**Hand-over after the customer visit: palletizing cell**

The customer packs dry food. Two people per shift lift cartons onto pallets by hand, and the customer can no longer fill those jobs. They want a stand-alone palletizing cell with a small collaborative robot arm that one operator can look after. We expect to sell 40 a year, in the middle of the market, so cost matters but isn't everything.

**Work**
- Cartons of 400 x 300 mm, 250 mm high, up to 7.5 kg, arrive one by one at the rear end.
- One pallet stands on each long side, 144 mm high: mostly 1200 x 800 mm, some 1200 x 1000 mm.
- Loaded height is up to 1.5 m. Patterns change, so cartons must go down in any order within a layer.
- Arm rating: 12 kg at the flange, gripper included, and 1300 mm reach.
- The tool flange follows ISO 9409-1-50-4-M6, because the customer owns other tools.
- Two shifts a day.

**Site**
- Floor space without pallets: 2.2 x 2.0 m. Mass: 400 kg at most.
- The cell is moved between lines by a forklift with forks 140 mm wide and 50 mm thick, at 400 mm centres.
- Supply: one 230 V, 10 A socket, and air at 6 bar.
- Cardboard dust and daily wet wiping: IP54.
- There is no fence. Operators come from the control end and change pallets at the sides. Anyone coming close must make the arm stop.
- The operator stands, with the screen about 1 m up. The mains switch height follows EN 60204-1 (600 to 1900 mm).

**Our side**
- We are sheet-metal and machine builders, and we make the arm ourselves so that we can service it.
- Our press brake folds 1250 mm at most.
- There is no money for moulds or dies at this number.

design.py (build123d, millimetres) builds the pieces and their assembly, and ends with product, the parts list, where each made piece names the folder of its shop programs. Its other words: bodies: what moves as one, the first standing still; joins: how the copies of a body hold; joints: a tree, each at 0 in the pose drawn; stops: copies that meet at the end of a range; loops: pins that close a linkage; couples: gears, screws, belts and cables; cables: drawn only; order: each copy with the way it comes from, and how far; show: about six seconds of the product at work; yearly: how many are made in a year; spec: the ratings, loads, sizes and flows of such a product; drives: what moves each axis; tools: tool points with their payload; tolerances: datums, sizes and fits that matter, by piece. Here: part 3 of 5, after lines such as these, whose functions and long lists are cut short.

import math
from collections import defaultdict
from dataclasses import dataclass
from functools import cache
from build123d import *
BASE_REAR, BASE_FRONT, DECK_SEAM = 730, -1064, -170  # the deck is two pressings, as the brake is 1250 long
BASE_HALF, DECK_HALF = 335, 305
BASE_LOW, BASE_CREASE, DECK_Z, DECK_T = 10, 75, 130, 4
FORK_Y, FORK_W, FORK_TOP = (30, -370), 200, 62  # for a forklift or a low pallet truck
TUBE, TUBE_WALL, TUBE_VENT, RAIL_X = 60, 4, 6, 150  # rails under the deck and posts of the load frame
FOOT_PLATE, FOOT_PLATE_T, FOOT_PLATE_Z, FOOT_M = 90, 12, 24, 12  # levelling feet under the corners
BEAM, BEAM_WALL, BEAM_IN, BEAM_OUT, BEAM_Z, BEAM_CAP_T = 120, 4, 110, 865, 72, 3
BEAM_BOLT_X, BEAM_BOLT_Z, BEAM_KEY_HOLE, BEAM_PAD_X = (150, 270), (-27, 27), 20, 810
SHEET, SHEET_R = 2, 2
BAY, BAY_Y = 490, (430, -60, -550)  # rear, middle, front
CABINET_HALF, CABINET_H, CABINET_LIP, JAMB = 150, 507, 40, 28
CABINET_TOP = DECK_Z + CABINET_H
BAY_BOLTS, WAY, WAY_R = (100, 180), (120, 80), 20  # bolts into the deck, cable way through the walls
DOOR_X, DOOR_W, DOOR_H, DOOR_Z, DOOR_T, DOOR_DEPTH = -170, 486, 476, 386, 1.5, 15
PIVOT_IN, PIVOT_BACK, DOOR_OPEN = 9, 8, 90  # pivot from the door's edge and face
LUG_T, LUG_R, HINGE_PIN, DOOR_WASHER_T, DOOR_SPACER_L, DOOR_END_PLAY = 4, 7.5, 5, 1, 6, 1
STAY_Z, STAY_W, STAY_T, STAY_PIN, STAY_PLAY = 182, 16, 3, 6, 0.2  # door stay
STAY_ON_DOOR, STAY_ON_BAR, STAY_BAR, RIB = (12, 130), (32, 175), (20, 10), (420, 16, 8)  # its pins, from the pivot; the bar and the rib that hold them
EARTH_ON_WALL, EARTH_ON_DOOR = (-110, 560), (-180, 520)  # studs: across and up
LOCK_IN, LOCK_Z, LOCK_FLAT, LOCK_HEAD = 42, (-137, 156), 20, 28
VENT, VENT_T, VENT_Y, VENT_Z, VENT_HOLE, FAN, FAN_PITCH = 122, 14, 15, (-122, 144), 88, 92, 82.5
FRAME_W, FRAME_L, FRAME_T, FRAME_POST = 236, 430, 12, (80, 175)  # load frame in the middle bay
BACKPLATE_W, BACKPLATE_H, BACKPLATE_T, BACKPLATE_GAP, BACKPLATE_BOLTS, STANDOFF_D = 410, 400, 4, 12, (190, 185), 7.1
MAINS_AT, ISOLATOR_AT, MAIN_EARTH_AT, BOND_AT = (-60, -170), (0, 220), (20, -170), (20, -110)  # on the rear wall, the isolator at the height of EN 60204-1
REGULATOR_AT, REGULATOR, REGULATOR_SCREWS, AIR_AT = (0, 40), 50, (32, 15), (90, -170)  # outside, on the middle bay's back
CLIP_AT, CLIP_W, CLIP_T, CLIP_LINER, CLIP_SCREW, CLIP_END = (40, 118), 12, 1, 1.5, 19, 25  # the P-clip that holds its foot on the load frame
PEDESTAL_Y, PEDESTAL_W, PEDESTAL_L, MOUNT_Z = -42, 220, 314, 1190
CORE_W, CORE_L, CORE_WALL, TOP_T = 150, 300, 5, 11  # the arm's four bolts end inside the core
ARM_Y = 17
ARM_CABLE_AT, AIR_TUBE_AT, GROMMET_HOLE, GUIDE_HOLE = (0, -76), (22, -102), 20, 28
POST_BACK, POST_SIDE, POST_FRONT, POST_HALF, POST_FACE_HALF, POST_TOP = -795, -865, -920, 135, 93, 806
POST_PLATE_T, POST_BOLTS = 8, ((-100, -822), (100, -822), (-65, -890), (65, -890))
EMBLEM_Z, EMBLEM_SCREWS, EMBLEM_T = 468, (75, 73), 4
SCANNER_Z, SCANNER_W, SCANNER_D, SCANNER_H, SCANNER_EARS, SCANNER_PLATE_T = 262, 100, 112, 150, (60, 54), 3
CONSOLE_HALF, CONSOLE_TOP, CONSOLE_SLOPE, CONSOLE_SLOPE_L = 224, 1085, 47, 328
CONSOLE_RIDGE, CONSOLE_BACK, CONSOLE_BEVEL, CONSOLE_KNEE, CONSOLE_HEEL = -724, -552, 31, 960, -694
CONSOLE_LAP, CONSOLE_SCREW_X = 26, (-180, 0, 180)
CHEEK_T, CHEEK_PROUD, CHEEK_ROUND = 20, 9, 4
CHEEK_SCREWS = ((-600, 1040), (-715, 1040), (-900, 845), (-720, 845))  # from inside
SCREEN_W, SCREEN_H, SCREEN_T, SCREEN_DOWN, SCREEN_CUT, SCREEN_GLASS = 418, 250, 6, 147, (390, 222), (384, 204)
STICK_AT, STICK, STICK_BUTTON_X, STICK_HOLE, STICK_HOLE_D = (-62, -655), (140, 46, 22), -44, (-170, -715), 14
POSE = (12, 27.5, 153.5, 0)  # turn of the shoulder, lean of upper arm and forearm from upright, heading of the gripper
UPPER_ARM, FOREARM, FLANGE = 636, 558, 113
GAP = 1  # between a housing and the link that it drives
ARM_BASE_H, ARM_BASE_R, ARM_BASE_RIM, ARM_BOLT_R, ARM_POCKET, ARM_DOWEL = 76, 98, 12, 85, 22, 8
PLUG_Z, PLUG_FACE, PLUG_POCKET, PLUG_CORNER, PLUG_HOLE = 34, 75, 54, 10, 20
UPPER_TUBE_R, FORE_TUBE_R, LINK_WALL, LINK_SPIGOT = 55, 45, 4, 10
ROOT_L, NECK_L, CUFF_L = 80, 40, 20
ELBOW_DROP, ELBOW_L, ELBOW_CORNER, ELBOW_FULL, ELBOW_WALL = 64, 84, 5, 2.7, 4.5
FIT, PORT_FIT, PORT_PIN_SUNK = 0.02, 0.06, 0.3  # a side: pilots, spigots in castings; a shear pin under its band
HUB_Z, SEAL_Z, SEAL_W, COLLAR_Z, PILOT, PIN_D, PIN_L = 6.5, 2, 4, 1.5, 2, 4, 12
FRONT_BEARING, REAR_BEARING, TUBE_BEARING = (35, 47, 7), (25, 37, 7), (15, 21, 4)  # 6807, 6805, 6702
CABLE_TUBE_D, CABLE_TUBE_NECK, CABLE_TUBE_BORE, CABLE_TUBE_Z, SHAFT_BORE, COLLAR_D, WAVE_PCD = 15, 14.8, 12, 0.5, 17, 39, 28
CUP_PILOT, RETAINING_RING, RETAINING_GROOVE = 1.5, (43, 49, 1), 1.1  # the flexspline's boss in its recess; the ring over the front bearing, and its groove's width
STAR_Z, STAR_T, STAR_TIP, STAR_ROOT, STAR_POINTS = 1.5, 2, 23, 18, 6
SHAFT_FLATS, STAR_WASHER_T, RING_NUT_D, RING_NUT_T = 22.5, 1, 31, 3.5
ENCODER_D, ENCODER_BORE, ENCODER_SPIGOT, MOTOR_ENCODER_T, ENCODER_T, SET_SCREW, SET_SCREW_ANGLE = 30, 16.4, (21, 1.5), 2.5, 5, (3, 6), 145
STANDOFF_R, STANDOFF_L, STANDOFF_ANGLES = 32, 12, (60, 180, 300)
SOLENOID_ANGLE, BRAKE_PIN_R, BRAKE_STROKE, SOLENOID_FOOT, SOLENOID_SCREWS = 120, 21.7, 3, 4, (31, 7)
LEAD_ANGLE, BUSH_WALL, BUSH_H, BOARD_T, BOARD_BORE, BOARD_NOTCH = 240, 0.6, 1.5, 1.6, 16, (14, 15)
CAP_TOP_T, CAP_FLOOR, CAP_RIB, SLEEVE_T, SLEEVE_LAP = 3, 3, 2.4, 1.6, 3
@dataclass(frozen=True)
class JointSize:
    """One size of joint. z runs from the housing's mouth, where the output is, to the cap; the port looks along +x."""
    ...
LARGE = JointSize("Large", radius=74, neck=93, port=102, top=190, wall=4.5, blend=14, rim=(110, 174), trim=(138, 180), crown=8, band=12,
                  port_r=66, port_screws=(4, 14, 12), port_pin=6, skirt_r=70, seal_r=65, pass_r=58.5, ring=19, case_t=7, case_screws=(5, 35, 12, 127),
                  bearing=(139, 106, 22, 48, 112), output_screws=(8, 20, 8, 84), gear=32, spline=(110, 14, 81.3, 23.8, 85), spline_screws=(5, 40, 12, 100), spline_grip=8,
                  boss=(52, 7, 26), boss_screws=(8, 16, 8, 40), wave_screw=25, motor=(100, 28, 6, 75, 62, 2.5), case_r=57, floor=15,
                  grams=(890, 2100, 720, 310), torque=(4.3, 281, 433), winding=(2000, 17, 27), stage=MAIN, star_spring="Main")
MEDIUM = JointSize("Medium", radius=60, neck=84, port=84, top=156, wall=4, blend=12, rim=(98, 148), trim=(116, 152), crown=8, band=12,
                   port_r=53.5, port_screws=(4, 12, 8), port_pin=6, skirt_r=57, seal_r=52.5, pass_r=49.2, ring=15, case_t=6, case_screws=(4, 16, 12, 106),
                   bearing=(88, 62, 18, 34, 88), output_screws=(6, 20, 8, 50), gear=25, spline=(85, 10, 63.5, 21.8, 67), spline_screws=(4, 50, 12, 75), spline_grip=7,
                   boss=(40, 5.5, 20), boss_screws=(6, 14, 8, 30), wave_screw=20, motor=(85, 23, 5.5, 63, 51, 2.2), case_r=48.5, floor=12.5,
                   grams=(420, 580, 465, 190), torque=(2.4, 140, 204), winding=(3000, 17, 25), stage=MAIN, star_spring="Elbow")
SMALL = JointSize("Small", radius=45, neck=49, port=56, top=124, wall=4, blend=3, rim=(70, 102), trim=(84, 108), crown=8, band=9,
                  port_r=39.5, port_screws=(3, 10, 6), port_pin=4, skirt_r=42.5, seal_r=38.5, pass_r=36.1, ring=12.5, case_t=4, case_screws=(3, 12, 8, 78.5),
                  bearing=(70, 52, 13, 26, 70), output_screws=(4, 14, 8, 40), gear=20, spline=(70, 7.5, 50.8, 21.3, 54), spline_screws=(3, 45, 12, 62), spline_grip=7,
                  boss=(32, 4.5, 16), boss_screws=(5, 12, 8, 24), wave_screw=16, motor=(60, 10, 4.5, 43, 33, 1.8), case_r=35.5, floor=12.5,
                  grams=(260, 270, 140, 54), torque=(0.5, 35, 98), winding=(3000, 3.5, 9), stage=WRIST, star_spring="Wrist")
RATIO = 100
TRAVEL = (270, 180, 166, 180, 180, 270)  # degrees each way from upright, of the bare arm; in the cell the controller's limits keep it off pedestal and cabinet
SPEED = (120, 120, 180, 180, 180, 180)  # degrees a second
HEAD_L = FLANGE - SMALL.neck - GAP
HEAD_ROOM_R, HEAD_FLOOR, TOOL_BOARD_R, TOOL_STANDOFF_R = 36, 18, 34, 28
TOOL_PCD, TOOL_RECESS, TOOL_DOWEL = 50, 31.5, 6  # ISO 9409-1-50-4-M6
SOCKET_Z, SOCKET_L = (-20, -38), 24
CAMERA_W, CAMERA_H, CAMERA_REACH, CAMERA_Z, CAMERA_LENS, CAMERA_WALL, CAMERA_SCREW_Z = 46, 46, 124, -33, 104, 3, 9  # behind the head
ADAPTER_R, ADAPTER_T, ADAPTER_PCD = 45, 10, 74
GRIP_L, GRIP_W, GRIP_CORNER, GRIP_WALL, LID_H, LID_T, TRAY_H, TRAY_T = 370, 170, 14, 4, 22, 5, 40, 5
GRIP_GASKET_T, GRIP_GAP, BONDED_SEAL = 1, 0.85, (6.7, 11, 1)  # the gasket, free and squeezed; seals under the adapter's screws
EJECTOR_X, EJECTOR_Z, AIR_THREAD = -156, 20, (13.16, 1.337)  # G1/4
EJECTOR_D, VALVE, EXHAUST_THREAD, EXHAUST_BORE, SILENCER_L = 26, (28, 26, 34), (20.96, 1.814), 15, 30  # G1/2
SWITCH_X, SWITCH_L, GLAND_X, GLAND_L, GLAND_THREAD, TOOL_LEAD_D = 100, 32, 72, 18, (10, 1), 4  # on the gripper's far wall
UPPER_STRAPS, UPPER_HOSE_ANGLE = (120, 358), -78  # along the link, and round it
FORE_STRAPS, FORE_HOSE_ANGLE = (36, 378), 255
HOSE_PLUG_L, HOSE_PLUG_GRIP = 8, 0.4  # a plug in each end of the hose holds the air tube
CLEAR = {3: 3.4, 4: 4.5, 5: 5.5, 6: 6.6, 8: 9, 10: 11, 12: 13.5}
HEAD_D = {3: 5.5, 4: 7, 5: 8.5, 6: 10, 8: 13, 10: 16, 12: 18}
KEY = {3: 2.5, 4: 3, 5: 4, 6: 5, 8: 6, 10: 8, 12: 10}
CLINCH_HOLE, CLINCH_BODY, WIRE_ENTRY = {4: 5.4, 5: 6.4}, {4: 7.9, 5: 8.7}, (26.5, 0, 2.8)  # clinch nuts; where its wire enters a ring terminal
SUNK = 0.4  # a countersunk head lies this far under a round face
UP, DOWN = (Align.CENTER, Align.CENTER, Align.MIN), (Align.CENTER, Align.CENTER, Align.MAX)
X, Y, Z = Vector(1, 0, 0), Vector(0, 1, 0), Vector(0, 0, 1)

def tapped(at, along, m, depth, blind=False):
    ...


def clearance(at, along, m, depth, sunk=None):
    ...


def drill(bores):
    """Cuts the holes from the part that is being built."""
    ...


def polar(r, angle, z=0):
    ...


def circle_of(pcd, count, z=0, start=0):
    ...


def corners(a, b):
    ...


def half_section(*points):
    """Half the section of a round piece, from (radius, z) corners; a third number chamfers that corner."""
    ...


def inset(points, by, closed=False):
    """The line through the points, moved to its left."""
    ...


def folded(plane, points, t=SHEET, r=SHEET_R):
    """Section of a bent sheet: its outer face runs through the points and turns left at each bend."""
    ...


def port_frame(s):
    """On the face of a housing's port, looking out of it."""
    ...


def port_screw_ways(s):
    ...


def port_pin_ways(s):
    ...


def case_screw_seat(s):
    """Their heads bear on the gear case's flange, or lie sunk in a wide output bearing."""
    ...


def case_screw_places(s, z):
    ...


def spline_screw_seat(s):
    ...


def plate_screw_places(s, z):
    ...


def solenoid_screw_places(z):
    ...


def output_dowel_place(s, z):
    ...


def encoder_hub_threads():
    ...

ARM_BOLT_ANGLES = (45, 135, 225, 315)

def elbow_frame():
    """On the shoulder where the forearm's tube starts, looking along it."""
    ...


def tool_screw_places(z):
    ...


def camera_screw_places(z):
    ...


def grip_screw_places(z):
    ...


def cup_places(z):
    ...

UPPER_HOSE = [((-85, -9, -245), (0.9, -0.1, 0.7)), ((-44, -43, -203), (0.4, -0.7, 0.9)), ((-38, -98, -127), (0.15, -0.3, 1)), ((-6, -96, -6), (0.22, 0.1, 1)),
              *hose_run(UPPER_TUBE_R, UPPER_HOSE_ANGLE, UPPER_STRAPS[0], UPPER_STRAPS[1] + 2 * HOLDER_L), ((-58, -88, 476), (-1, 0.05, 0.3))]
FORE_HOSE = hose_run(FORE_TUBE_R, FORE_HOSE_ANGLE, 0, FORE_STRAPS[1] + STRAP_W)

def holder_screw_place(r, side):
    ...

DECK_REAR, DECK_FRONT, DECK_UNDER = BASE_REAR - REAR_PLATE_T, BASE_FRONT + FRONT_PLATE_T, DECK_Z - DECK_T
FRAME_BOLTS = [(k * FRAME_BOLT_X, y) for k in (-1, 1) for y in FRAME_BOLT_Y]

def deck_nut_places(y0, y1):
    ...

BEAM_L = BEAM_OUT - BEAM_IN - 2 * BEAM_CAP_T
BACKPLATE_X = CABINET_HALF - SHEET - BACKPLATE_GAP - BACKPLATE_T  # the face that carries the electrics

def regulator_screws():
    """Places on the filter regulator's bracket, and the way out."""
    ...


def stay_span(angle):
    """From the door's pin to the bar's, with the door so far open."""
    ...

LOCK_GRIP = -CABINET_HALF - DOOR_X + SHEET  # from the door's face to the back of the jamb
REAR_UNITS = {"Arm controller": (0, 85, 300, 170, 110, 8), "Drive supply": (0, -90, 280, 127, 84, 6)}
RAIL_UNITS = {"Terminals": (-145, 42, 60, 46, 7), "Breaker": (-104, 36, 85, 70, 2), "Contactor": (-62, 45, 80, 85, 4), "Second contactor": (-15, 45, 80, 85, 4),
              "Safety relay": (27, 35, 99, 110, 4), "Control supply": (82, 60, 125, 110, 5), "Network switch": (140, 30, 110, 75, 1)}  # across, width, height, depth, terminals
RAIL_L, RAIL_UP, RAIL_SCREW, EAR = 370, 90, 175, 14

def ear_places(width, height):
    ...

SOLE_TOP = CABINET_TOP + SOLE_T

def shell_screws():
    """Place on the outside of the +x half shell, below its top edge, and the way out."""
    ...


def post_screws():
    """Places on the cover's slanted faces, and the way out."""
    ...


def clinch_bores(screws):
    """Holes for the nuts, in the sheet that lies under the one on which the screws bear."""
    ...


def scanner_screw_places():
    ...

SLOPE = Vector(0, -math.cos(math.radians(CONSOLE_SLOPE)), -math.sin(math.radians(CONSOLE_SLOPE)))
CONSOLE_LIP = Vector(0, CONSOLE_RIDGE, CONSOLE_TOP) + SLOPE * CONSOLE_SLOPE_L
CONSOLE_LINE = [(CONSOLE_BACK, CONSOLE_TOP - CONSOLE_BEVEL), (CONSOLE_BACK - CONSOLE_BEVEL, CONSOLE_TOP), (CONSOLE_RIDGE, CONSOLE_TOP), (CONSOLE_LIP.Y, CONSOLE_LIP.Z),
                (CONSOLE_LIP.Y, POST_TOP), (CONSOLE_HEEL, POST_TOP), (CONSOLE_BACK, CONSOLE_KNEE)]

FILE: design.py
SCREEN_PLANE = Plane(Vector(0, CONSOLE_RIDGE, CONSOLE_TOP) + SLOPE * SCREEN_DOWN, x_dir=X, z_dir=SLOPE.cross(X))
SCREEN_SCREWS = [(x, k * (SCREEN_CUT[1] / 2 + 7)) for x in (-170, 0, 170) for k in (-1, 1)]
LAP_Z = CONSOLE_TOP - CONSOLE_BEVEL - 18


def console_screws():
    """Under the lip and at the back, where tray and desk lap: place, way out."""
    return ([(Vector(x, CONSOLE_LIP.Y + 14, POST_TOP), -Z) for x in CONSOLE_SCREW_X[::2]], [(Vector(x, CONSOLE_BACK, LAP_Z), Y) for x in CONSOLE_SCREW_X])


def make_desk():
    line = [(CONSOLE_BACK, LAP_Z - 10), *CONSOLE_LINE[:4], (CONSOLE_LIP.Y, POST_TOP + SHEET), (CONSOLE_LIP.Y + CONSOLE_LAP - 3, POST_TOP + SHEET)]
    with BuildPart() as desk:
        extrude(folded(Plane.YZ, line), CONSOLE_HALF - 0.3, both=True)
        with BuildSketch(SCREEN_PLANE):
            RectangleRounded(*SCREEN_CUT, 3)
            with Locations(*SCREEN_SCREWS):
                Circle(CLEAR[4] / 2)
        extrude(amount=-SHEET, mode=Mode.SUBTRACT)
        drill(clinch_bores(console_screws()[0]) + [clearance(p, -out, 4, SHEET) for p, out in console_screws()[1]])
    return desk.part


def make_console_tray():
    line = [(CONSOLE_LIP.Y + 4, POST_TOP), (CONSOLE_HEEL, POST_TOP), (CONSOLE_BACK - SHEET, CONSOLE_KNEE), (CONSOLE_BACK - SHEET, LAP_Z + 10)]
    with BuildPart() as tray:
        extrude(folded(Plane.YZ, line), CONSOLE_HALF, both=True)
        with BuildSketch(Plane.XY.offset(POST_TOP)):
            with Locations((0, (POST_BACK + POST_FRONT) / 2)):
                RectangleRounded(80, 60, 15)
            with Locations(STICK_HOLE):
                Circle(STICK_HOLE_D / 2)
        extrude(amount=SHEET, mode=Mode.SUBTRACT)
        drill(clinch_bores(console_screws()[1]) + [clearance(p, -out, 4, SHEET) for p, out in console_screws()[0]] + [clearance((x, y, POST_TOP), Z, 8, SHEET) for x, y in POST_BOLTS])
    return tray.part


def make_console_side():
    with BuildPart() as side:
        with BuildSketch(Plane.YZ) as outline:
            Polygon(*CONSOLE_LINE, align=None)
            fillet(outline.vertices(), SHEET + SHEET_R)
            with Locations(*CHEEK_SCREWS):
                Circle(CLEAR[5] / 2, mode=Mode.SUBTRACT)
        extrude(amount=SHEET / 2, both=True)
    return side.part


def cheek_outline():
    with BuildSketch(Plane.YZ) as outline:
        Polygon(*inset(CONSOLE_LINE, -CHEEK_PROUD, True), align=None)
        fillet(outline.vertices(), 14)
    return outline.sketch


def cheek_bores(side):
    return [tapped((-side * CHEEK_T / 2, y, z), X * side, 5, 13, True) for y, z in CHEEK_SCREWS]


def make_cheek(side):
    """side: -1 the left one, 1 the right one."""
    with BuildPart() as cheek:
        extrude(cheek_outline(), CHEEK_T / 2, both=True)
        fillet(cheek.faces().sort_by(Axis.X)[0 if side < 0 else -1].edges(), CHEEK_ROUND)
        drill(cheek_bores(side))
    return cheek.part


def screen_threads():
    return [tapped((x, y, 0), Z, 4, SCREEN_T - 1) for x, y in SCREEN_SCREWS]


def make_screen():
    with BuildPart() as screen:
        with BuildSketch():
            RectangleRounded(SCREEN_W, SCREEN_H, 4)
        extrude(amount=SCREEN_T)
        chamfer(screen.faces().sort_by(Axis.Z)[-1].edges(), 1)
        with BuildSketch():
            RectangleRounded(SCREEN_CUT[0] - 2, SCREEN_CUT[1] - 2, 3)
        extrude(amount=-45)
        with Locations((0, 0, SCREEN_T)):
            Box(SCREEN_GLASS[0] + 2.4, SCREEN_GLASS[1] + 2.4, 2, align=DOWN, mode=Mode.SUBTRACT)
        drill(screen_threads())
    return screen.part


def make_screen_glass():
    with BuildPart() as glass:
        Box(*SCREEN_GLASS, 1.5, align=UP)
    return glass.part


def make_stick():
    """The arm's hand control, which lies on the cabinet."""
    with BuildPart() as stick:
        with BuildSketch():
            RectangleRounded(*STICK[:2], 14)
        extrude(amount=STICK[2])
        fillet(stick.faces().sort_by(Axis.Z)[-1].edges(), 5)
        with Locations((20, 0, STICK[2])), GridLocations(22, 18, 3, 2):
            Cylinder(5.5, 3)
        with Locations((STICK_BUTTON_X, 0, STICK[2])):
            Cylinder(8, 10, align=DOWN, mode=Mode.SUBTRACT)
    return stick.part


def make_stop_button():
    with BuildPart() as button:
        revolve(half_section((0, -10), (8, -10), (8, 8), (13, 10), (15, 24, 2), (0, 25)), Axis.Z)
    return button.part


# ================================================================ standard parts
def make_screw(kind, m, length):
    r, head = m / 2, {"Cap": HEAD_D[m] / 2, "Button": 0.95 * m, "Sunk": 1.12 * m}[kind]
    top, key = {"Cap": m, "Button": 0.55 * m, "Sunk": 0}[kind], KEY[m] if kind == "Cap" else KEY[m] * 0.8
    outline = {"Cap": [(r, 0), (head, 0), (head, top, m / 10)], "Button": [(r, 0), (head, 0), (head, 0.08 * m), (0.78 * m, 0.34 * m), (0.45 * m, top)], "Sunk": [(r, r - head), (head, 0)]}[kind]
    with BuildPart() as screw:
        revolve(half_section((0, -length), (r, -length, m / 10), *outline, (0, top)), Axis.Z)
        with BuildSketch(Plane.XY.offset(top)):
            RegularPolygon(key / 2, 6, major_radius=False)
        extrude(amount=-0.42 * m, mode=Mode.SUBTRACT)
    return screw.part


def make_pin(d, length):
    with BuildPart() as pin:
        Cylinder(d / 2, length, align=UP)
        chamfer(pin.edges().filter_by(GeomType.CIRCLE), d / 10)
    return pin.part


def make_nut(thread, flats, height):
    with BuildPart() as nut:
        with BuildSketch():
            RegularPolygon(flats / 2, 6, major_radius=False)
            Circle(thread / 2, mode=Mode.SUBTRACT)
        extrude(amount=height)
    return nut.part


def make_lock_nut(thread, flats, hexagon, height):
    with BuildPart() as nut:
        add(make_nut(thread, flats, hexagon))
        revolve(half_section((thread / 2, hexagon), (0.47 * flats, hexagon), (0.4 * flats, height), (thread / 2, height)), Axis.Z)
    return nut.part


def make_clinch_nut(m):
    with BuildPart() as nut:
        Cylinder(CLINCH_BODY[m] / 2, 2, align=UP)
        Cylinder(CLINCH_HOLE[m] / 2, 0.9, align=DOWN)
        Hole(m / 2)
    return nut.part


def make_set_screw(m, length):
    with BuildPart() as screw:
        revolve(half_section((0, -length), (m / 2, -length, 0.12 * m), (m / 2, 0), (0, 0)), Axis.Z)
        with BuildSketch():
            RegularPolygon(m / 4, 6, major_radius=False)
        extrude(amount=-0.65 * m, mode=Mode.SUBTRACT)
    return screw.part


def make_headed_pin(d, length, head, height):
    with BuildPart() as pin:
        revolve(half_section((0, -length), (d / 2, -length, d / 8), (d / 2, 0), (head / 2, 0), (head / 2, height, 0.6 * height), (0, height)), Axis.Z)
    return pin.part


def make_earth_stud():
    with BuildPart() as stud:
        revolve(half_section((0, 0), (3.75, 0), (3.75, 1), (3, 1), (3, 12, 0.5), (0, 12)), Axis.Z)
    return stud.part


def make_ring_terminal():
    """Its wire leaves along +x."""
    with BuildPart() as terminal:
        Cylinder(6, 1, align=UP)
        Box(15, 5.6, 1, align=(Align.MIN, Align.CENTER, Align.MIN))
        with Locations(Location(WIRE_ENTRY, (0, 90, 0))):
            Cylinder(3.35, 13.5, align=DOWN)
            Cylinder(1.8, 12, align=DOWN, mode=Mode.SUBTRACT)
        Hole(3.2)
    return terminal.part


def make_press_standoff():
    with BuildPart() as standoff:
        Cylinder(STANDOFF_D / 2, SHEET + BACKPLATE_GAP, align=UP)
        Hole(2.5)
    return standoff.part


def make_grommet(hole, bore, depth, lip=3, height=2.5):
    with BuildPart() as grommet:
        revolve(half_section((bore / 2, -depth), (hole / 2, -depth, 0.5), (hole / 2, 0), (hole / 2 + lip, 0), (hole / 2 + lip, height, 0.4 * height), (bore / 2, height)), Axis.Z)
    return grommet.part


# ================================================================ where each copy stands, how it is held and when it goes in
PLACES, BODIES, JOINS, JOINTS, COUPLES, DRIVES, STOPS, LOOPS, CABLES = defaultdict(list), {"frame": []}, [], [], [], [], [], [], []
REAMED_PAIRS = set()
SCREW_STANDARDS = {"Cap": "ISO4762", "Button": "ISO7380", "Sunk": "ISO10642"}
SCREWS = {}
FLIP = Rot(0, 180, 0)


def xyz(v):
    return [round(c, 5) + 0 for c in Vector(v)]


def facing(at, out, x_dir=None):
    return Plane(at, x_dir=x_dir, z_dir=out).location


def axis(frame, way=Z):
    """A direction of the frame, as the product sees it."""
    return (frame * Pos(way)).position - frame.position


def put(piece, *places, body="frame"):
    """Places copies of a piece and gives their names."""
    names = [f"{piece}-{len(PLACES[piece]) + k + 1}" for k in range(len(places))]
    PLACES[piece] += places
    BODIES.setdefault(body, []).extend(names)
    return names


def last(piece):
    """The copy that was placed last."""
    return [f"{piece}-{len(PLACES[piece])}"]


def join(how, these, those):
    JOINS.extend([a, b, how] for a in these for b in those)


def step(names, way=None, travel=60):
    return [{"put": names} | ({} if way is None else {"from": xyz(way), "travel": travel})]


def along(names, *moves):
    return [{"put": names, "path": [xyz(move) for move in moves]}]


def opened(names):
    return [{"put": names, "in_place": "opened"}]


def group(name, steps, way, travel):
    return [{"group": name, "steps": steps}, *step(["@" + name], way, travel)]


def screw_name(kind, m, length):
    name = f"{kind} screw M{m}x{length}"
    SCREWS[name] = kind, m, length
    return name


def screws(kind, m, length, seats, body="frame", reach=2):
    """A screw on each seat, whose z points out of the work; those that point one way are one step."""
    ways = defaultdict(list)
    for name, seat in zip(put(screw_name(kind, m, length), *seats, body=body), seats):
        ways[tuple(xyz(axis(seat)))].append(name)
    return [s for way, names in ways.items() for s in step(names, way, length + reach)]


def cabinet_screws(m, length, seats):
    """Upright screws that are brought in through a door's opening."""
    return along(put(screw_name("Cap", m, length), *seats), axis(seats[0]) * 2 * CABINET_LIP, -X * 3 * CABINET_HALF)


def above(frame, points):
    return [frame * Pos(p) for p in points]


def below(frame, points):
    return [frame * Pos(p) * FLIP for p in points]


def copies(name, piece):
    return [place * piece for place in PLACES[name]]


# ---------------------------------------------------------------- base
def lay_beam(side):
    frame = Pos(side * (BEAM_IN + BEAM_CAP_T), BASE_REAR + BEAM / 2, BEAM_Z) * Rot(0, 90 * side, 0)
    beam, caps = put("Beam", frame), put("Beam cap", frame * Pos(0, 0, -BEAM_CAP_T), frame * Pos(0, 0, BEAM_L))
    pad = put("Beam pad", Pos(side * BEAM_PAD_X, BASE_REAR + BEAM / 2, BEAM_Z - BEAM / 2))
    join("weld", beam, caps)
    join("glue", beam, pad)
    seats = [facing((side * x, BASE_REAR + BEAM_WALL, BEAM_Z + z), Y) for x in BEAM_BOLT_X for z in BEAM_BOLT_Z]
    steps = step(beam) + step(caps[:1], -X * side) + step(caps[1:], X * side) + step(pad, -Z)
    return group(beam[0].lower(), steps, Y, 100) + along(put(screw_name("Cap", 10, 16), *seats), Y * (BEAM + 20))


def lay_base():
    decks = put("Rear deck", Pos()) + put("Front deck", Pos())
    ends = put("Rear plate", Pos(0, DECK_REAR, 0)) + put("Front plate", Pos(0, BASE_FRONT, 0))
    rails = put("Rail", *[Pos(k * RAIL_X, DECK_FRONT, DECK_UNDER - TUBE / 2) * Rot(-90, 0, 0) for k in (-1, 1)])
    pad, channels = put("Frame pad", Pos(0, PEDESTAL_Y, DECK_UNDER - FRAME_T)), put("Fork channel", *[Pos(0, y, 0) for y in FORK_Y])
    join("weld", decks[:1], decks[1:])
    join("weld", rails, decks + ends + pad + channels)
    join("weld", pad, decks)
    steps = step(decks[:1]) + step(decks[1:], -Y)
    for deck, span in zip(decks, ((DECK_SEAM, DECK_REAR), (DECK_FRONT, DECK_SEAM))):
        nuts = put("Deck nut", *below(Pos(), deck_nut_places(*span)))
        join("weld", nuts, [deck])
        steps += step(nuts, -Z, 130)
    steps += step(rails, -Z, 130) + step(pad, -Z, 130) + step(channels, -Z, 80) + step(ends[:1], Y) + step(ends[1:], -Y)
    for k, y in enumerate((DECK_REAR - FOOT_PLATE / 2, DECK_FRONT + FOOT_PLATE / 2)):
        spots = [Pos(side * (BASE_HALF - DECK_T - FOOT_PLATE / 2), y, 0) for side in (-1, 1)]
        plates = put("Foot plate", *[spot * Pos(0, 0, FOOT_PLATE_Z) for spot in spots])
        join("weld", [decks[k]], [ends[k], channels[k]])
        join("weld", plates, [decks[k], ends[k]])
        steps += step(plates, -Z)
        for spot in spots:  # the sleeve keeps the isolator over 600
            foot, sleeve = put("Levelling foot", spot), put("Foot sleeve", spot * Pos(0, 0, BASE_LOW))
            steps += group(foot[0].lower(), step(foot) + step(sleeve, Z), -Z, 80)
    return steps + lay_beam(-1) + lay_beam(1)


# ---------------------------------------------------------------- cabinet
def on_door_side(x, y, z):
    """Looks out through the doors; its y is up."""
    return facing((x, y, z), -X, -Y)


BACKPLATES = [on_door_side(BACKPLATE_X, y, DECK_Z + CABINET_H / 2) for y in BAY_Y[::2]]
REAR_FACE = Vector(0, BAY_Y[0] + BAY / 2, DECK_Z + CABINET_H / 2)


def on_rear_wall(at):
    return facing(REAR_FACE + (at[0], 0, at[1]), Y, X)


def on_middle_back(at):
    return facing((CABINET_HALF, BAY_Y[1] + at[0], DECK_Z + CABINET_H / 2 + at[1]), X, Y)


TUBE_CLIP = Pos(CLIP_AT[0], PEDESTAL_Y + CLIP_AT[1], DECK_Z + SHEET + FRAME_T)
MAIN_EARTH, BOND = [facing(REAR_FACE + (u, -SHEET, v), -Y, way) for (u, v), way in ((MAIN_EARTH_AT, -X), (BOND_AT, Z))]


def lay_load_frame():
    low, high = DECK_Z + SHEET, CABINET_TOP - SHEET - FRAME_T
    plates = put("Frame plate", Pos(0, PEDESTAL_Y, low), Pos(0, PEDESTAL_Y, high))
    posts = put("Frame post", *[Pos(x, PEDESTAL_Y + y, low + FRAME_T) for x, y in corners(*FRAME_POST)])
    join("weld", plates, posts)
    return group("load frame", step(plates[:1]) + step(posts, Z) + step(plates[1:], Z), Y, BAY)


def lay_backplate(rear):
    frame, name = BACKPLATES[not rear], "Rear backplate" if rear else "Front backplate"
    steps = step(put(name, frame))
    if rear:
        for unit, (u, v, w, h, *_) in REAR_UNITS.items():
            steps += step(put(unit, frame * Pos(u, v)), -X) + screws("Button", 4, 6, above(frame, [(u + x, v + y, 2) for x, y in ear_places(w, h)]))
    else:
        rail = put("DIN rail", frame * Pos(0, RAIL_UP))
        steps += step(rail, -X) + screws("Button", 4, 6, above(frame, [(k * RAIL_SCREW, RAIL_UP, 1) for k in (-1, 1)]))
        for unit, (u, *_) in RAIL_UNITS.items():
            clipped = put(unit, frame * Pos(u, RAIL_UP))
            join("snap", clipped, rail)
            steps += step(clipped, -X)
    return group(name.lower(), steps, -X, 320) + screws("Button", 5, 10, above(frame, corners(*BACKPLATE_BOLTS)))


def lay_rear_fittings():
    handle, block = put("Isolator handle", on_rear_wall(ISOLATOR_AT)), put("Isolator", on_rear_wall(ISOLATOR_AT))
    join("clamp", handle, block)
    nut = put("Panel nut", on_rear_wall(MAINS_AT) * Pos(0, 0, -SHEET) * FLIP)
    off_wall, out = -Y * (JAMB + 5), -X * 2 * CABINET_HALF
    return step(handle, Y) + along(block, off_wall, -Z * CABINET_LIP, out) + step(put("Mains gland", on_rear_wall(MAINS_AT)), Y) + along(nut, off_wall, out)


def lay_air_fittings():
    """The air comes in through the middle bay, which has no terminals; bowl and shut-off stay outside."""
    inlet, from_door = on_middle_back(AIR_AT), (Z * 2 * CABINET_LIP, -X * 3 * CABINET_HALF)
    clip = along(put("Tube clip", TUBE_CLIP), *from_door) + along(put(screw_name("Button", 5, 10), TUBE_CLIP * Pos(0, CLIP_SCREW, 2 * CLIP_T)), *from_door)
    return (step(put("Air inlet", inlet), X) + step(put("Panel nut", inlet * Pos(0, 0, -SHEET) * FLIP), -X, 3 * CABINET_HALF) + step(put("Filter regulator", on_middle_back(REGULATOR_AT)), X)
            + screws("Button", 4, 8, [Pos(0, BAY_Y[1], DECK_Z) * facing(p, out) for p, out in regulator_screws()]) + clip)


def lay_lock(door, frame):
    """A quarter-turn lock whose cam goes behind the jamb."""
    name = f"lock {len(PLACES['Lock barrel']) + 1}"
    barrel, spindle = put("Lock barrel", frame, body=door), put("Lock spindle", frame, body=name)
    JOINTS.append({"name": name, "type": "hinge", "on": door, "moves": name, "at": xyz(frame.position), "axis": xyz(X), "range": [0, 90], "holds_by": barrel + spindle})
    steps = step(barrel + spindle, -X, 40) + step(put("Panel nut", frame * Pos(0, 0, -DOOR_T) * FLIP, body=door), X, 30) + step(put("Lock cam", frame, body=name), X, 10)
    return name, steps + screws("Button", 5, 8, below(frame, [(0, 0, -LOCK_GRIP - 3)]), name)


def pivot(y, z):
    return Pos(DOOR_X + PIVOT_BACK, y - DOOR_W / 2 + PIVOT_IN, z)


DOOR_LIFT = DOOR_SPACER_L + DOOR_END_PLAY
LUG_Z = (DOOR_Z - DOOR_H / 2 - DOOR_WASHER_T - LUG_T, DOOR_Z + DOOR_H / 2 + DOOR_LIFT)


def wall_stud(y):
    return facing((EARTH_ON_WALL[0], y - BAY / 2 + SHEET, EARTH_ON_WALL[1]), Y, X)


def door_stud(y):
    return facing((DOOR_X + DOOR_T, y + EARTH_ON_DOOR[0], EARTH_ON_DOOR[1]), X, -Z)


def terminal_on(stud, k):
    return stud * Pos(0, 0, 1 + k) * Rot(0, 0, 90 * k)


def lay_earth_stud(sheet, frame, wires, body="frame"):
    stud = put("Earth stud", frame, body=body)
    join("weld", sheet, stud)
    stack = stud + put("Ring terminal", *[terminal_on(frame, k) for k in range(wires)], body=body) + put("Lock nut M6", frame * Pos(0, 0, 1 + wires), body=body)
    return [s for name in stack for s in step([name], axis(frame), 15)]


def lay_stay(door, body, y):
    """Gives the steps that fit it to the door, and the step for its pin in the bar."""
    name, at, span = body + " stay", pivot(y, STAY_Z), stay_span(0)
    eye = at * Pos(*STAY_ON_DOOR, STAY_PLAY)
    rib, rivet = put("Door rib", at, body=body), put("Stay rivet", eye * Pos(0, 0, STAY_T + STAY_PLAY), body=body)
    stay, pin = put("Door stay", eye * facing((0, 0, 0), Z, span), body=name), put("Pin 6x16", at * Pos(*STAY_ON_BAR, -STAY_BAR[1]))
    join("weld", door, rib)
    join("press", rib, rivet)
    join("press", pin, [f"Stay bar-{BAY_Y.index(y) + 1}"])
    JOINTS.append({"name": name, "type": "hinge", "on": body, "moves": name, "at": xyz(eye.position), "axis": xyz(Z)})
    LOOPS.append({"between": [name, "frame"], "type": "slot", "at": xyz(eye.position + span), "axis": xyz(Z), "along": xyz(span.normalized())})
    STOPS.append({"joint": body, "at": DOOR_OPEN, "between": stay + pin})
    return step(rib, X) + step(stay, Z, 10) + step(rivet, Z, 15), step(pin, Z, 15)


def lay_door(k, y, top_lug):
    """The door is lowered onto its bottom pin, and the stay with it; spacer and top pin then keep both down."""
    body = f"door {k + 1}"
    door, gasket = put("Door" if k else "Vent door", Pos(DOOR_X, y, DOOR_Z), body=body), put("Door gasket", facing((DOOR_X + DOOR_T, y, DOOR_Z), X, Y), body=body)
    join("glue", door, gasket)
    stay, stay_pin = lay_stay(door, body, y)
    steps, locks = step(door) + stay + lay_earth_stud(door, door_stud(y), 1, body) + step(gasket, X), []
    for z in LOCK_Z:
        lock, more = lay_lock(body, facing((DOOR_X, y + DOOR_W / 2 - LOCK_IN, DOOR_Z + z), -X, Y))
        steps, locks = steps + more, locks + [lock]
    for z in () if k else VENT_Z:  # the fan blows in through the lower grille, and the warm air leaves by the upper one
        vent, fan = on_door_side(DOOR_X, y + VENT_Y, DOOR_Z + z), z == VENT_Z[0]
        inside = vent * Pos(0, 0, -DOOR_T) * FLIP
        steps += step(put("Vent", vent, body=body), -X) + (step(put("Fan", inside, body=body), X) if fan else [])
        steps += screws("Button", 4, 35 if fan else 8, above(inside, [(u, v, 25 * fan) for u, v in corners(FAN_PITCH / 2, FAN_PITCH / 2)]), body)
    pin = put("Top hinge pin", pivot(y, LUG_Z[1] + LUG_T))
    join("rests", pin, top_lug)
    JOINTS.append({"name": body, "type": "hinge", "on": "frame", "moves": body, "at": xyz(pivot(y, DOOR_Z).position), "axis": xyz(Z), "range": [0, DOOR_OPEN], "after": dict.fromkeys(locks, 90), "holds_by": "hand"})
    return (stay_pin + step(put("Door washer", pivot(y, LUG_Z[0] + LUG_T)), Z, 10) + [{"group": body, "steps": steps}] + along(["@" + body], Z * (DOOR_LIFT - 0.6), -Y * 12, -X * 150)
            + step(put("Door spacer", pivot(y, LUG_Z[1] - DOOR_LIFT)), -X, 30) + step(pin, Z, 25))


def lay_cabinet():
    """Gives the steps for the bays, and those for the doors."""
    steps, doors = [], []
    for k, y in enumerate(BAY_Y):
        middle, z, opening = k == 1, DECK_Z + CABINET_H / 2, on_door_side(-CABINET_HALF, y, DOOR_Z)
        bay = put("Middle bay" if middle else "End bay", Pos(0, y, DECK_Z))
        walls = put("Bay wall" if k else "Rear wall", Pos(0, y + BAY / 2, z)) + put("Bay wall", Pos(0, y - BAY / 2, z) * Rot(180, 0, 0))
        lugs, pin = put("Hinge lug", *[pivot(y, height) for height in LUG_Z]), put("Bottom hinge pin", pivot(y, LUG_Z[0]) * FLIP)
        bar, rims = put("Stay bar", pivot(y, STAY_Z)), put("Seal rim", opening, opening * Rot(0, 0, 180))
        join("weld", bay, walls + lugs + rims)
        join("weld", walls, bar + rims)
        join("press", lugs[:1], pin)
        front_wall = group(walls[1].lower(), step(walls[1:]) + lay_earth_stud(walls[1:], wall_stud(y), 2), -Y, 60)
        rear_wall = step(walls[:1], Y) if k else group("rear wall", step(walls[:1]) + lay_earth_stud(walls[:1], MAIN_EARTH, 1) + lay_earth_stud(walls[:1], BOND, 2), Y, 60)
        inside = lay_clinch_nuts(bay, regulator_screws(), Pos(0, y, DECK_Z)) + lay_load_frame() if middle else []
        parts = (step(bay) + inside + rear_wall + step(bar, -Y, BAY) + front_wall + step(rims[:1], -X) + step(rims[1:], -X)
                 + step(lugs, -X) + step(pin, -Z, 15))
        if middle:
            steps += group("middle bay", parts, Z, 600) + cabinet_screws(12, 30, above(Pos(0, PEDESTAL_Y, DECK_Z + SHEET + FRAME_T), FRAME_BOLTS)) + lay_air_fittings()
        else:
            standoffs = put("Press standoff", *above(BACKPLATES[k > 0], [(u, v, BACKPLATE_X - CABINET_HALF) for u, v in corners(*BACKPLATE_BOLTS)]))
            join("press", bay, standoffs)
            steps += group(bay[0].lower(), parts + step(standoffs, X, 20), Z, 600) + cabinet_screws(8, 16, above(Pos(0, y, DECK_Z + SHEET), corners(*BAY_BOLTS)))
            steps += lay_backplate(not k) + ([] if k else lay_rear_fittings())
        trim = put("Edge trim", facing((0, y - BAY / 2, z), Y, X))
        join("press", walls[1:], trim)
        doors += opened(trim) + lay_door(k, y, lugs[1:])
    return steps, doors

# ---------------------------------------------------------------- pedestal, post and console
TOP = Pos(0, PEDESTAL_Y, MOUNT_Z)
SCANNER = Pos(0, POST_FRONT, SCANNER_Z) * Rot(90, 0, 0)


def lay_pedestal():
    sole, core, top = put("Sole", Pos(0, PEDESTAL_Y, CABINET_TOP)), put("Pedestal core", Pos(0, PEDESTAL_Y, SOLE_TOP)), put("Top plate", TOP)
    grommets = put("Grommet", TOP * Pos(ARM_CABLE_AT)) + put("Tube guide", TOP * Pos(AIR_TUBE_AT))
    join("weld", core, sole + top)
    join("press", grommets, top)
    steps = group("pedestal", step(sole) + step(core, Z) + step(top, Z) + step(grommets, Z), Z, 100)
    steps += cabinet_screws(12, 30, below(Pos(0, PEDESTAL_Y, CABINET_TOP - SHEET - FRAME_T), FRAME_BOLTS))
    for half in (TOP, TOP * Rot(0, 0, 180)):
        steps += step(put("Pedestal shell", half), axis(half, X), 150) + screws("Button", 5, 10, [half * facing(p, out) for p, out in shell_screws()])
    return steps


def lay_clinch_nuts(sheet, places, frame=Pos()):
    """The nuts behind these screws, pressed into the inner sheet."""
    seats = [frame * facing(p - out * 2 * SHEET, -out) for p, out in places]
    nuts = put("Clinch nut M4", *seats)
    join("press", sheet, nuts)
    return [s for nut, seat in zip(nuts, seats) for s in step([nut], axis(seat), 5)]


def lay_post():
    deck = Pos(0, 0, DECK_Z)
    post, foot, head = put("Post", deck), put("Post foot", deck), put("Post head", Pos(0, 0, POST_TOP - POST_PLATE_T))
    join("weld", post, foot + head)
    steps = group("post", step(post) + lay_clinch_nuts(post, post_screws(), deck) + step(foot, -Z) + step(head, Z), -Y, 150) + screws("Cap", 8, 20, above(Pos(0, 0, DECK_Z + POST_PLATE_T), POST_BOLTS))
    body = SCANNER * Pos(0, 0, SCANNER_PLATE_T)
    scanner = [name for piece in ("head", "window", "foot", "display", "socket") for name in put("Scanner " + piece, body)]
    mounted = step(scanner) + step(put("Scanner plate", SCANNER), Y) + screws("Sunk", 4, 10, below(SCANNER * Pos(0, 0, 0.1), scanner_screw_places()))
    emblem = Pos(0, POST_FRONT, EMBLEM_Z) * Rot(90, 0, 0)
    sheet, nuts = put("Post cover", deck), put("Clinch nut M5", *below(SCANNER * Pos(0, 0, -SHEET), corners(*SCANNER_EARS)))
    join("press", sheet, nuts)
    cover = (step(sheet) + step(nuts, Y, 10) + step(put("Emblem backing", emblem * Pos(0, 0, -SHEET - EMBLEM_T)), Y) + screws("Button", 4, 6, above(emblem, corners(*EMBLEM_SCREWS)))
             + group("scanner", mounted, -Y, 50) + screws("Button", 5, 8, above(body, corners(*SCANNER_EARS))))
    return steps + group("post cover", cover, -Y, 100) + screws("Button", 4, 8, [deck * facing(p, out) for p, out in post_screws()])


def lay_console():
    tray, sides = put("Console tray", Pos()), put("Console side", *[Pos(k * (CONSOLE_HALF + SHEET / 2), 0, 0) for k in (-1, 1)])
    grommet = put("Console grommet", Pos(*STICK_HOLE, POST_TOP + SHEET))
    join("weld", tray, sides)
    join("press", tray, grommet)
    steps = step(tray) + step(grommet, Z, 10) + lay_clinch_nuts(tray, console_screws()[1])
    for side, sheet, cheek in zip((-1, 1), sides, ("Left cheek", "Right cheek")):
        steps += step([sheet], X * side) + step(put(cheek, Pos(side * (CONSOLE_HALF + SHEET + CHEEK_T / 2), 0, 0)), X * side)
        steps += screws("Button", 5, 12, [facing((side * CONSOLE_HALF, y, z), -X * side) for y, z in CHEEK_SCREWS])
    panel = SCREEN_PLANE.location
    screen = put("Panel PC", panel) + put("Screen glass", panel * Pos(0, 0, SCREEN_T - 2))
    join("glue", screen[:1], screen[1:])
    sheet = put("Desk", Pos())
    desk = step(sheet) + lay_clinch_nuts(sheet, console_screws()[0]) + step(screen, axis(panel)) + screws("Button", 4, 6, below(panel * Pos(0, 0, -SHEET), SCREEN_SCREWS))
    stick, button = put("Hand control", Pos(*STICK_AT, CABINET_TOP)), put("Stop button", Pos(STICK_AT[0] + STICK_BUTTON_X, STICK_AT[1], CABINET_TOP + STICK[2]))
    join("rests", stick, ["End bay-2"])
    return (step(stick + button, Z) + group("console", steps, Z, 100) + screws("Cap", 8, 10, above(Pos(0, 0, POST_TOP + SHEET), POST_BOLTS))
            + group("desk", desk, Z, 300) + screws("Button", 4, 8, [facing(p, out) for row in console_screws() for p, out in row]))


# ---------------------------------------------------------------- arm
@dataclass(frozen=True)
class ArmJoint:
    """One joint in place: the frames of its housing and its output, and the bodies that carry them."""
    name: str
    size: JointSize
    housing: Location
    output: Location
    housing_body: str
    output_body: str
    angle: float = 0  # as drawn, from the arm's upright pose

    port = property(lambda j: j.housing * port_frame(j.size))


def arm_joints():
    turn, lean, drop, heading = POSE
    before = (port_frame(SMALL) * Pos(0, 0, GAP)).inverse()  # a wrist housing, seen from the output that carries it
    foot = Pos(0, ARM_Y, MOUNT_Z + ARM_BASE_H + GAP)
    j1 = ArmJoint("J1", LARGE, foot * Rot(0, 0, turn), foot, "shoulder", "frame", turn)
    j2 = ArmJoint("J2", LARGE, j1.port * Pos(0, 0, GAP) * Rot(0, 0, -lean), j1.port * Pos(0, 0, GAP), "upper arm", "shoulder", -lean)
    elbow = j2.housing * Pos(UPPER_ARM, 0, LARGE.neck - MEDIUM.neck) * Rot(0, 0, 180)
    j3 = ArmJoint("J3", MEDIUM, elbow, elbow * Rot(0, 0, lean - drop - 180), "upper arm", "forearm", lean - drop)
    wrist = j3.output * Pos(FOREARM, 0, SMALL.neck - ELBOW_DROP - GAP) * FLIP
    j4 = ArmJoint("J4", SMALL, wrist, wrist * Rot(0, 0, 90 - drop), "forearm", "wrist 1", 90 - drop)
    j5 = ArmJoint("J5", SMALL, j4.output * before, j4.output * before * Rot(0, 0, -90), "wrist 1", "wrist 2", -90)
    j6 = ArmJoint("J6", SMALL, j5.output * before, j5.output * before * Rot(0, 0, 90 - turn + heading), "wrist 2", "tool", 90 - turn + heading)
    return j1, j2, j3, j4, j5, j6


J1, J2, J3, J4, J5, J6 = ARM = arm_joints()
ARM_FOOT = Pos(0, ARM_Y, MOUNT_Z)
PLUG = ARM_FOOT * facing((0, -PLUG_FACE, PLUG_Z), -Y)
ELBOW, HEAD = J3.output * Pos(0, 0, -GAP), J6.output * Pos(0, 0, -GAP)
LID = HEAD * Pos(0, 0, -HEAD_L - ADAPTER_T - LID_H)
TRAY = LID * Pos(0, 0, -GRIP_GAP - TRAY_H)
AIR_ELBOW = TRAY * facing((EJECTOR_X, -GRIP_W / 2, EJECTOR_Z), -Y, Z)


def lay_bearing(name, place, outer_body, inner_body):
    return put(name + " outer ring", place, body=outer_body), put(name + " inner ring", place, body=inner_body)


def lay_motor(j):
    """Stator, rotor and wave generator, built up in the motor case; gives the steps, the motor's two parts and the wave generator."""
    s, at, fixed, rotor = j.size, j.housing, j.housing_body, j.name + " rotor"
    up, high = axis(at), lambda z: at * Pos(0, 0, z)
    case, plate, stator = put(s.name + " motor case", at, body=fixed), put(s.name + " end plate", at, body=fixed), put(s.name + " stator", high(s.stack_z), body=fixed)
    shaft, magnets, wave = put(s.name + " rotor shaft", at, body=rotor), put(s.name + " rotor", high(s.stack_z - 2), body=rotor), put(s.name + " wave generator", at, body=rotor)
    front, rear = lay_bearing("Front bearing", high(s.front_z), fixed, rotor), lay_bearing("Rear bearing", high(s.rear_z), fixed, rotor)
    steady = lay_bearing("Tube bearing", high(s.steady_z), rotor, j.output_body)
    bush = put(s.stage.name + " lead bush", at * Pos(polar(s.lead_r, LEAD_ANGLE, s.plate_top)), body=fixed)
    join("press", plate, bush)
    join("glue", case, stator)
    join("glue", shaft, magnets)
    for seat, ring in ((case, front[0]), (shaft, front[1]), (shaft, rear[1]), (wave, steady[0])):
        join("press", seat, ring)
    steps = (step(case) + step(front[0] + front[1], up) + opened(put("Retaining ring", high(s.front_top), body=fixed)) + step(stator, up)
             + group(rotor, step(shaft) + step(magnets, up), up, 80) + step(rear[0] + rear[1], up, 30)
             + step(put("Bearing spring", high(s.rear_z + REAR_BEARING[2]), body=fixed), up, 30) + step(plate, up, 30) + step(bush, up, 10)
             + screws("Cap", 3, 10, above(at, plate_screw_places(s, s.plate_top)), fixed) + group(j.name + " wave generator", step(wave) + step(steady[0] + steady[1], up, 20), -up, 30)
             + screws("Cap", 3, s.wave_screw, below(at, circle_of(WAVE_PCD, 4, s.spline_z)), rotor))
    return steps, stator + magnets, wave, steady[1]


def lay_joint_top(j):
    """Brake, encoders, board and covers."""
    s, at, fixed, rotor, brake = j.size, j.housing, j.housing_body, j.name + " rotor", j.name + " brake"
    up, high = axis(at), lambda z: at * Pos(0, 0, z)
    star_z, seat = s.plate_top + STAR_Z, high(s.plate_top) * Rot(0, 0, SOLENOID_ANGLE)
    collar, spring = put("Brake collar", high(s.rear_z + REAR_BEARING[2]), body=rotor), put(s.star_spring + " star spring", high(s.plate_top), body=rotor)
    star, washer = put("Brake star", high(star_z), body=j.name + " star"), put("Star washer", high(star_z + STAR_T), body=rotor)
    nut, magnet = put("Ring nut", high(star_z + STAR_T + STAR_WASHER_T), body=rotor), put("Motor encoder ring", high(s.shaft_end - ENCODER_SPIGOT[1]), body=rotor)
    join("glue", last(s.name + " rotor shaft"), magnet)
    JOINTS.append({"name": j.name + " star", "type": "hinge", "on": rotor, "moves": j.name + " star", "at": xyz(high(star_z).position), "axis": xyz(up), "holds_by": spring + star})
    steps = [one for piece in (collar, spring, star, washer, nut, magnet) for one in step(piece, up, 30)]
    solenoid = put("Brake solenoid", seat, body=fixed) + put("Brake pin", seat, body=brake)
    JOINTS.append({"name": brake, "type": "slide", "on": fixed, "moves": brake, "at": xyz((seat * Pos(BRAKE_PIN_R, 0, SOLENOID_FOOT)).position), "axis": xyz(-up), "range": [0, BRAKE_STROKE], "holds_by": solenoid})
    steps += step(solenoid, up) + screws("Cap", 3, 8, above(at, solenoid_screw_places(s.plate_top + SOLENOID_FOOT)), fixed)
    posts = lambda z: [at * Rot(0, 0, a) * Pos(STANDOFF_R, 0, z) for a in STANDOFF_ANGLES]
    steps += step(put("Standoff", *posts(s.plate_top), body=fixed), up) + step(put(s.stage.name + " drive board", high(s.board_z), body=fixed), up) + step(put("Standoff", *posts(s.board_top), body=fixed), up)
    hub = high(s.tube_top - ENCODER_T) * Rot(0, 0, SET_SCREW_ANGLE)
    ring = (step(put("Output encoder ring", hub, body=j.output_body))
            + step(put("Set screw", hub * facing((CABLE_TUBE_NECK / 2 + SET_SCREW[1], 0, encoder_hub_threads()[0].at.Z), X), body=j.output_body), axis(hub, X), 10))
    bush = put("Cable bush", high(s.tube_top), body=j.output_body)
    join("press", last(s.name + " cable tube"), bush)
    cover = step(put(s.name + " mid cover", at, body=fixed)) + step(put(s.name + " rim seal", at, body=fixed), -up, 20) + step(put(s.name + " cap seal", at, body=fixed), up, 20)
    return (steps + group(j.name + " encoder", ring, up, 30) + step(bush, up, 20) + group(j.name + " cover", cover, up, 90) + step(put(s.name + " cap", at, body=fixed), up, 70)
            + along(put(screw_name("Cap", 3, 8), *posts(s.post_top + CAP_FLOOR), body=fixed), up * (s.top - s.post_top + 8)))


def lay_joint(j):
    """The drive is built as a cartridge, which goes into the housing's mouth."""
    s, at, out, fixed, turning = j.size, j.housing, j.output, j.housing_body, j.output_body
    up, k = axis(at), ARM.index(j)
    rings = put(s.name + " outer ring", at, body=fixed) + put(s.name + " inner ring", out, body=turning)
    cup = put(s.name + " flexspline", out, body=turning)
    motor, drive, wave, steady = lay_motor(j)
    (m, length, count, pcd), (through_m, through_l, through_n, through_pcd) = s.boss_screws, s.spline_screws
    output = step(rings) + step(cup, up) + screws("Cap", m, length, above(out, circle_of(pcd, count, s.inner_top - CUP_PILOT + s.boss[1])), turning)
    gearing = (step(put(s.name + " gear case", at, body=fixed), up) + step(put(s.name + " circular spline", at, body=fixed), up) + group(j.name + " motor", motor, up, 40)
               + screws("Cap", through_m, through_l, below(at, circle_of(through_pcd, through_n, spline_screw_seat(s))), fixed))
    cartridge = gearing + group(j.name + " cup", output, -up, 50) if s.wide else output + gearing
    housing, seal = put(s.name + " housing", at, body=fixed), put(s.name + " lip seal", at * Pos(0, 0, SEAL_Z), body=fixed)
    flange, tube = put(s.name + " output flange", out, body=turning), put(s.name + " cable tube", out * Pos(0, 0, CABLE_TUBE_Z), body=turning)
    dowel = put("Pin 4x12", out * Pos(output_dowel_place(s, HUB_Z - PIN_L / 2)), body=turning)
    bush = put("Cable bush", out * Pos(0, 0, -GAP) * FLIP, body=turning)
    join("press", housing, seal)
    join("press", flange, dowel)
    join("press", tube, bush)
    join("glue", flange, tube)
    join("press", tube, steady)  # j5, over the last 4 mm only, while a sleeve down the rotor's bore backs the ring
    m, length, count, pcd = s.output_screws
    steps = (step(housing) + group(j.name + " cartridge", cartridge, -up, s.top) + screws("Cap", *s.case_screws[:2], below(at, case_screw_places(s, case_screw_seat(s))), fixed) + step(seal, -up, 20)
             + group(j.name + " output", step(flange) + step(tube, up, 20) + step(dowel, up, 20) + step(bush, -up, 20), -up, s.top) + screws("Cap", m, length, below(out, circle_of(pcd, count, -GAP)), turning))
    driven = fixed if k < 2 else turning  # J1 and J2 stand on their outputs
    hinge = {"type": "hinge", "at": xyz(at.position), "axis": xyz(up)}
    JOINTS.append({"name": j.name, "on": turning if k < 2 else fixed, "moves": driven, "range": [-TRAVEL[k] - j.angle, TRAVEL[k] - j.angle], **hinge})
    JOINTS.append({"name": j.name + " rotor", "on": fixed, "moves": j.name + " rotor", **hinge})
    COUPLES.append({"follows": j.name + " rotor", "drive": j.name, "ratio": RATIO if k < 2 else -RATIO, "between": wave + cup, "unit": True})
    DRIVES.append({"joint": j.name, "by": drive, "rated": s.torque[1], "peak": s.torque[2], "speed": SPEED[k], "brake": True})
    return steps + lay_joint_top(j)


def close_port(s, port, body, band, over, spigot):
    """The pins and screws round a port, and the band over them. Spigot and screws go in with sealant.

    The pin holes are reamed through both bare pieces, screwed together, before the joint is built; the two are marked and stay a pair."""
    REAMED_PAIRS.add(tuple(copy.rsplit("-", 1)[0] for copy in (over, spigot)))
    steps = []
    for way in port_pin_ways(s):
        pin = put(f"Pin {s.port_pin}x{PIN_L}", port * facing(way * (s.band_r - PORT_PIN_SUNK - PIN_L) - Z * s.band / 2, way), body=body)
        join("press", pin, [over, spigot])
        steps += step(pin, axis(port, way), PIN_L + 40)
    seats = [port * facing(way * (s.band_r - SUNK) - Z * s.band / 2, way) for way in port_screw_ways(s)]
    ring = put(f"{s.name} {band}", port, body=body)
    join("clamp", ring, [over])
    return steps + screws("Sunk", *s.port_screws[:2], seats, body, 40) + opened(ring)


def lay_hose(name, frame, body, places, angle, tube, r, mouth, flip=False):
    """The plug in its open mouth keeps the pull of each spiral off the other."""
    steps, hose, plug = [], put(name + " hose", frame, body=body), put("Hose plug", frame * mouth, body=body)
    join("press", hose, plug)
    for z in places:
        place = frame * Pos(0, 0, z) * Rot(0, 0, angle) * Rot(180 * flip, 0, 0)
        holder, strap = put(name + " hose holder", place, body=body), put(name + " strap", place, body=body)
        join("clamp", strap, holder + tube)
        join("clamp", holder, hose)
        ring = (step(holder) + screws("Button", 4, 16, [place * facing(holder_screw_place(r, 1), Y)], body)
                + step(put("Lock nut M4", place * facing(holder_screw_place(r, -1), -Y), body=body), -axis(place, Y), 10))
        steps += group(holder[0].lower(), ring, axis(place, X), 30) + opened(strap)
    return steps + [{"put": hose, "in_place": "threaded"}] + step(plug, axis(frame * mouth), 2 * HOSE_PLUG_L)


def lay_tool():
    up, camera, body = axis(HEAD), HEAD * Pos(0, 0, CAMERA_Z), "tool"
    posts = lambda z: [HEAD * Rot(0, 0, a) * Pos(TOOL_STANDOFF_R, 0, z) for a in STANDOFF_ANGLES]
    board_z = HEAD_FLOOR - HEAD_L + STANDOFF_L
    head, dowel = put("Tool head", HEAD, body=body), put("Pin 6x12", HEAD * Pos(TOOL_PCD / 2, 0, -HEAD_L - 6), body=body)
    join("press", head, dowel)
    seats = [camera * facing((0, SMALL.radius + CAMERA_WALL, k * CAMERA_SCREW_Z), Y) for k in (1, -1)]
    steps = (step(head) + step(put("Standoff", *posts(HEAD_FLOOR - HEAD_L), body=body), up) + step(put("Tool board", HEAD * Pos(0, 0, board_z), body=body), up)
             + screws("Cap", 3, 6, posts(board_z + BOARD_T), body) + step(put("Tool socket", *[HEAD * facing((SMALL.radius, 0, z), X) for z in SOCKET_Z], body=body), axis(HEAD, X), 20)
             + step(put("Camera housing", camera, body=body), axis(HEAD, Y), 30))
    for name in put(screw_name("Button", 4, 10), *seats, body=body):
        steps += along([name], axis(HEAD, Y) * 12, -up * CAMERA_H)
    grommet = put("Camera grommet", camera * facing((0, SMALL.radius + CAMERA_WALL, 0), Y), body=body)
    join("press", head, grommet)
    steps += along(grommet, axis(HEAD, Y) * 12, -up * CAMERA_H)
    steps += (step(put("Camera", camera * Pos(0, 0, CAMERA_H / 2 - CAMERA_WALL), body=body), -up) + screws("Button", 3, 8, above(camera, camera_screw_places(CAMERA_H / 2)), body) + step(dowel, -up, 15))
    return group("tool head", steps + lay_gripper(), -up, 30) + close_port(SMALL, HEAD, body, "bright band", head[0], "Small output flange-3")


def on_far_wall(x):
    return TRAY * facing((x, GRIP_W / 2, EJECTOR_Z), Y)


def lay_gripper():
    up, across, body, flange = axis(LID), axis(LID, Y), "tool", HEAD * Pos(0, 0, -HEAD_L)
    inlet, seats = TRAY * facing((EJECTOR_X, GRIP_WALL - GRIP_W / 2, EJECTOR_Z), Y, -X), below(LID, circle_of(ADAPTER_PCD, 4, LID_H - LID_T))
    generator = step(put("Vacuum valve", inlet, body=body)) + step(put("Ejector", inlet * Pos(0, 0, VALVE[2]), body=body), across, 12)
    fittings = [name for piece, x in (("Silencer", EJECTOR_X), ("Vacuum switch", SWITCH_X), ("Gripper gland", GLAND_X)) for name in put(piece, on_far_wall(x), body=body)]
    tray = (step(put("Gripper tray", TRAY, body=body)) + group("vacuum generator", generator, up, 60) + step(put("Air elbow", AIR_ELBOW, body=body), -across, 20)
            + step(fittings, across, 20) + step(put("Suction cup", *above(TRAY, cup_places(0)), body=body), -up, 10)
            + step(put("Gripper gasket", TRAY * Pos(0, 0, TRAY_H), body=body), up, 10))
    return (step(put("Adapter", flange, body=body), -up, 20) + screws("Sunk", 6, 20, below(flange, tool_screw_places(0.2 - ADAPTER_T)), body)
            + step(put("Gripper lid", LID, body=body), -up, 20) + step(put("Bonded seal", *seats, body=body), -up, LID_H)
            + screws("Cap", 6, 14, [seat * Pos(0, 0, BONDED_SEAL[2]) for seat in seats], body, LID_H)
            + group("gripper tray", tray, -up, 40) + screws("Sunk", 4, 30, above(LID, grip_screw_places(LID_H - 0.1)), body))


def lay_arm():
    base, dowels = put("Arm base", ARM_FOOT), put("Pin 8x20", *above(ARM_FOOT, circle_of(2 * ARM_BOLT_R, 2, -TOP_T)))
    join("press", dowels, ["Top plate-1"])
    bolts = [polar(ARM_BOLT_R, a, ARM_BASE_RIM) for a in ARM_BOLT_ANGLES]
    steps = (step(dowels, Z) + step(base, Z) + step(put("Arm washer", *above(ARM_FOOT, bolts)), Z, 70) + screws("Cap", 10, 25, above(ARM_FOOT * Pos(0, 0, 2), bolts)) + step(put("Arm plug", PLUG), -Y, 30)
             + group("J1", lay_joint(J1), Z, 40) + close_port(LARGE, ARM_FOOT * Pos(0, 0, ARM_BASE_H), "frame", "bright band", base[0], "Large output flange-1")
             + group("J2", lay_joint(J2), axis(J1.port), 40) + close_port(LARGE, J1.port, "shoulder", "bright band", "Large housing-1", "Large output flange-2"))
    root, tube, neck = put("Upper root", J2.port, body="upper arm"), put("Upper tube", J2.port * Pos(0, 0, ROOT_L), body="upper arm"), put("Upper neck", J3.port, body="upper arm")
    join("weld", tube, root + neck)
    way = axis(J2.port)
    steps += (group("upper link", step(root) + step(tube, way, 20) + step(neck, way, 20), way, 30) + close_port(LARGE, J2.port, "upper arm", "band", "Large housing-2", root[0])
              + group("J3", lay_joint(J3), way, 30) + close_port(MEDIUM, J3.port, "upper arm", "band", "Medium housing-1", neck[0])
              + lay_hose("Upper", J2.port, "upper arm", UPPER_STRAPS, UPPER_HOSE_ANGLE, tube, UPPER_TUBE_R, facing(*UPPER_HOSE[0]) * FLIP))
    elbow, tube, cuff = put("Elbow", ELBOW, body="forearm"), put("Forearm tube", ELBOW * elbow_frame(), body="forearm"), put("Forearm cuff", J4.port, body="forearm")
    join("weld", tube, elbow + cuff)
    way = axis(ELBOW, X)
    steps += (group("forearm link", step(elbow) + step(tube, way, 20) + step(cuff, way, 20), -axis(ELBOW), 30) + close_port(MEDIUM, ELBOW, "forearm", "band", elbow[0], "Medium output flange-1")
              + group("J4", lay_joint(J4), way, 30) + close_port(SMALL, J4.port, "forearm", "band", "Small housing-1", cuff[0])
              + lay_hose("Forearm", ELBOW * elbow_frame(), "forearm", FORE_STRAPS, FORE_HOSE_ANGLE, tube, FORE_TUBE_R, facing(*FORE_HOSE[-1]), True))
    for k, j in enumerate((J5, J6)):
        steps += group(j.name, lay_joint(j), -axis(j.port), 30) + close_port(SMALL, j.port, j.housing_body, "bright band", f"Small housing-{k + 2}", f"Small output flange-{k + 1}")
    return steps + lay_tool()


ORDER = lay_base()
BAY_STEPS, DOOR_STEPS = lay_cabinet()
ORDER += BAY_STEPS + lay_pedestal() + lay_post() + lay_console() + DOOR_STEPS + lay_arm()
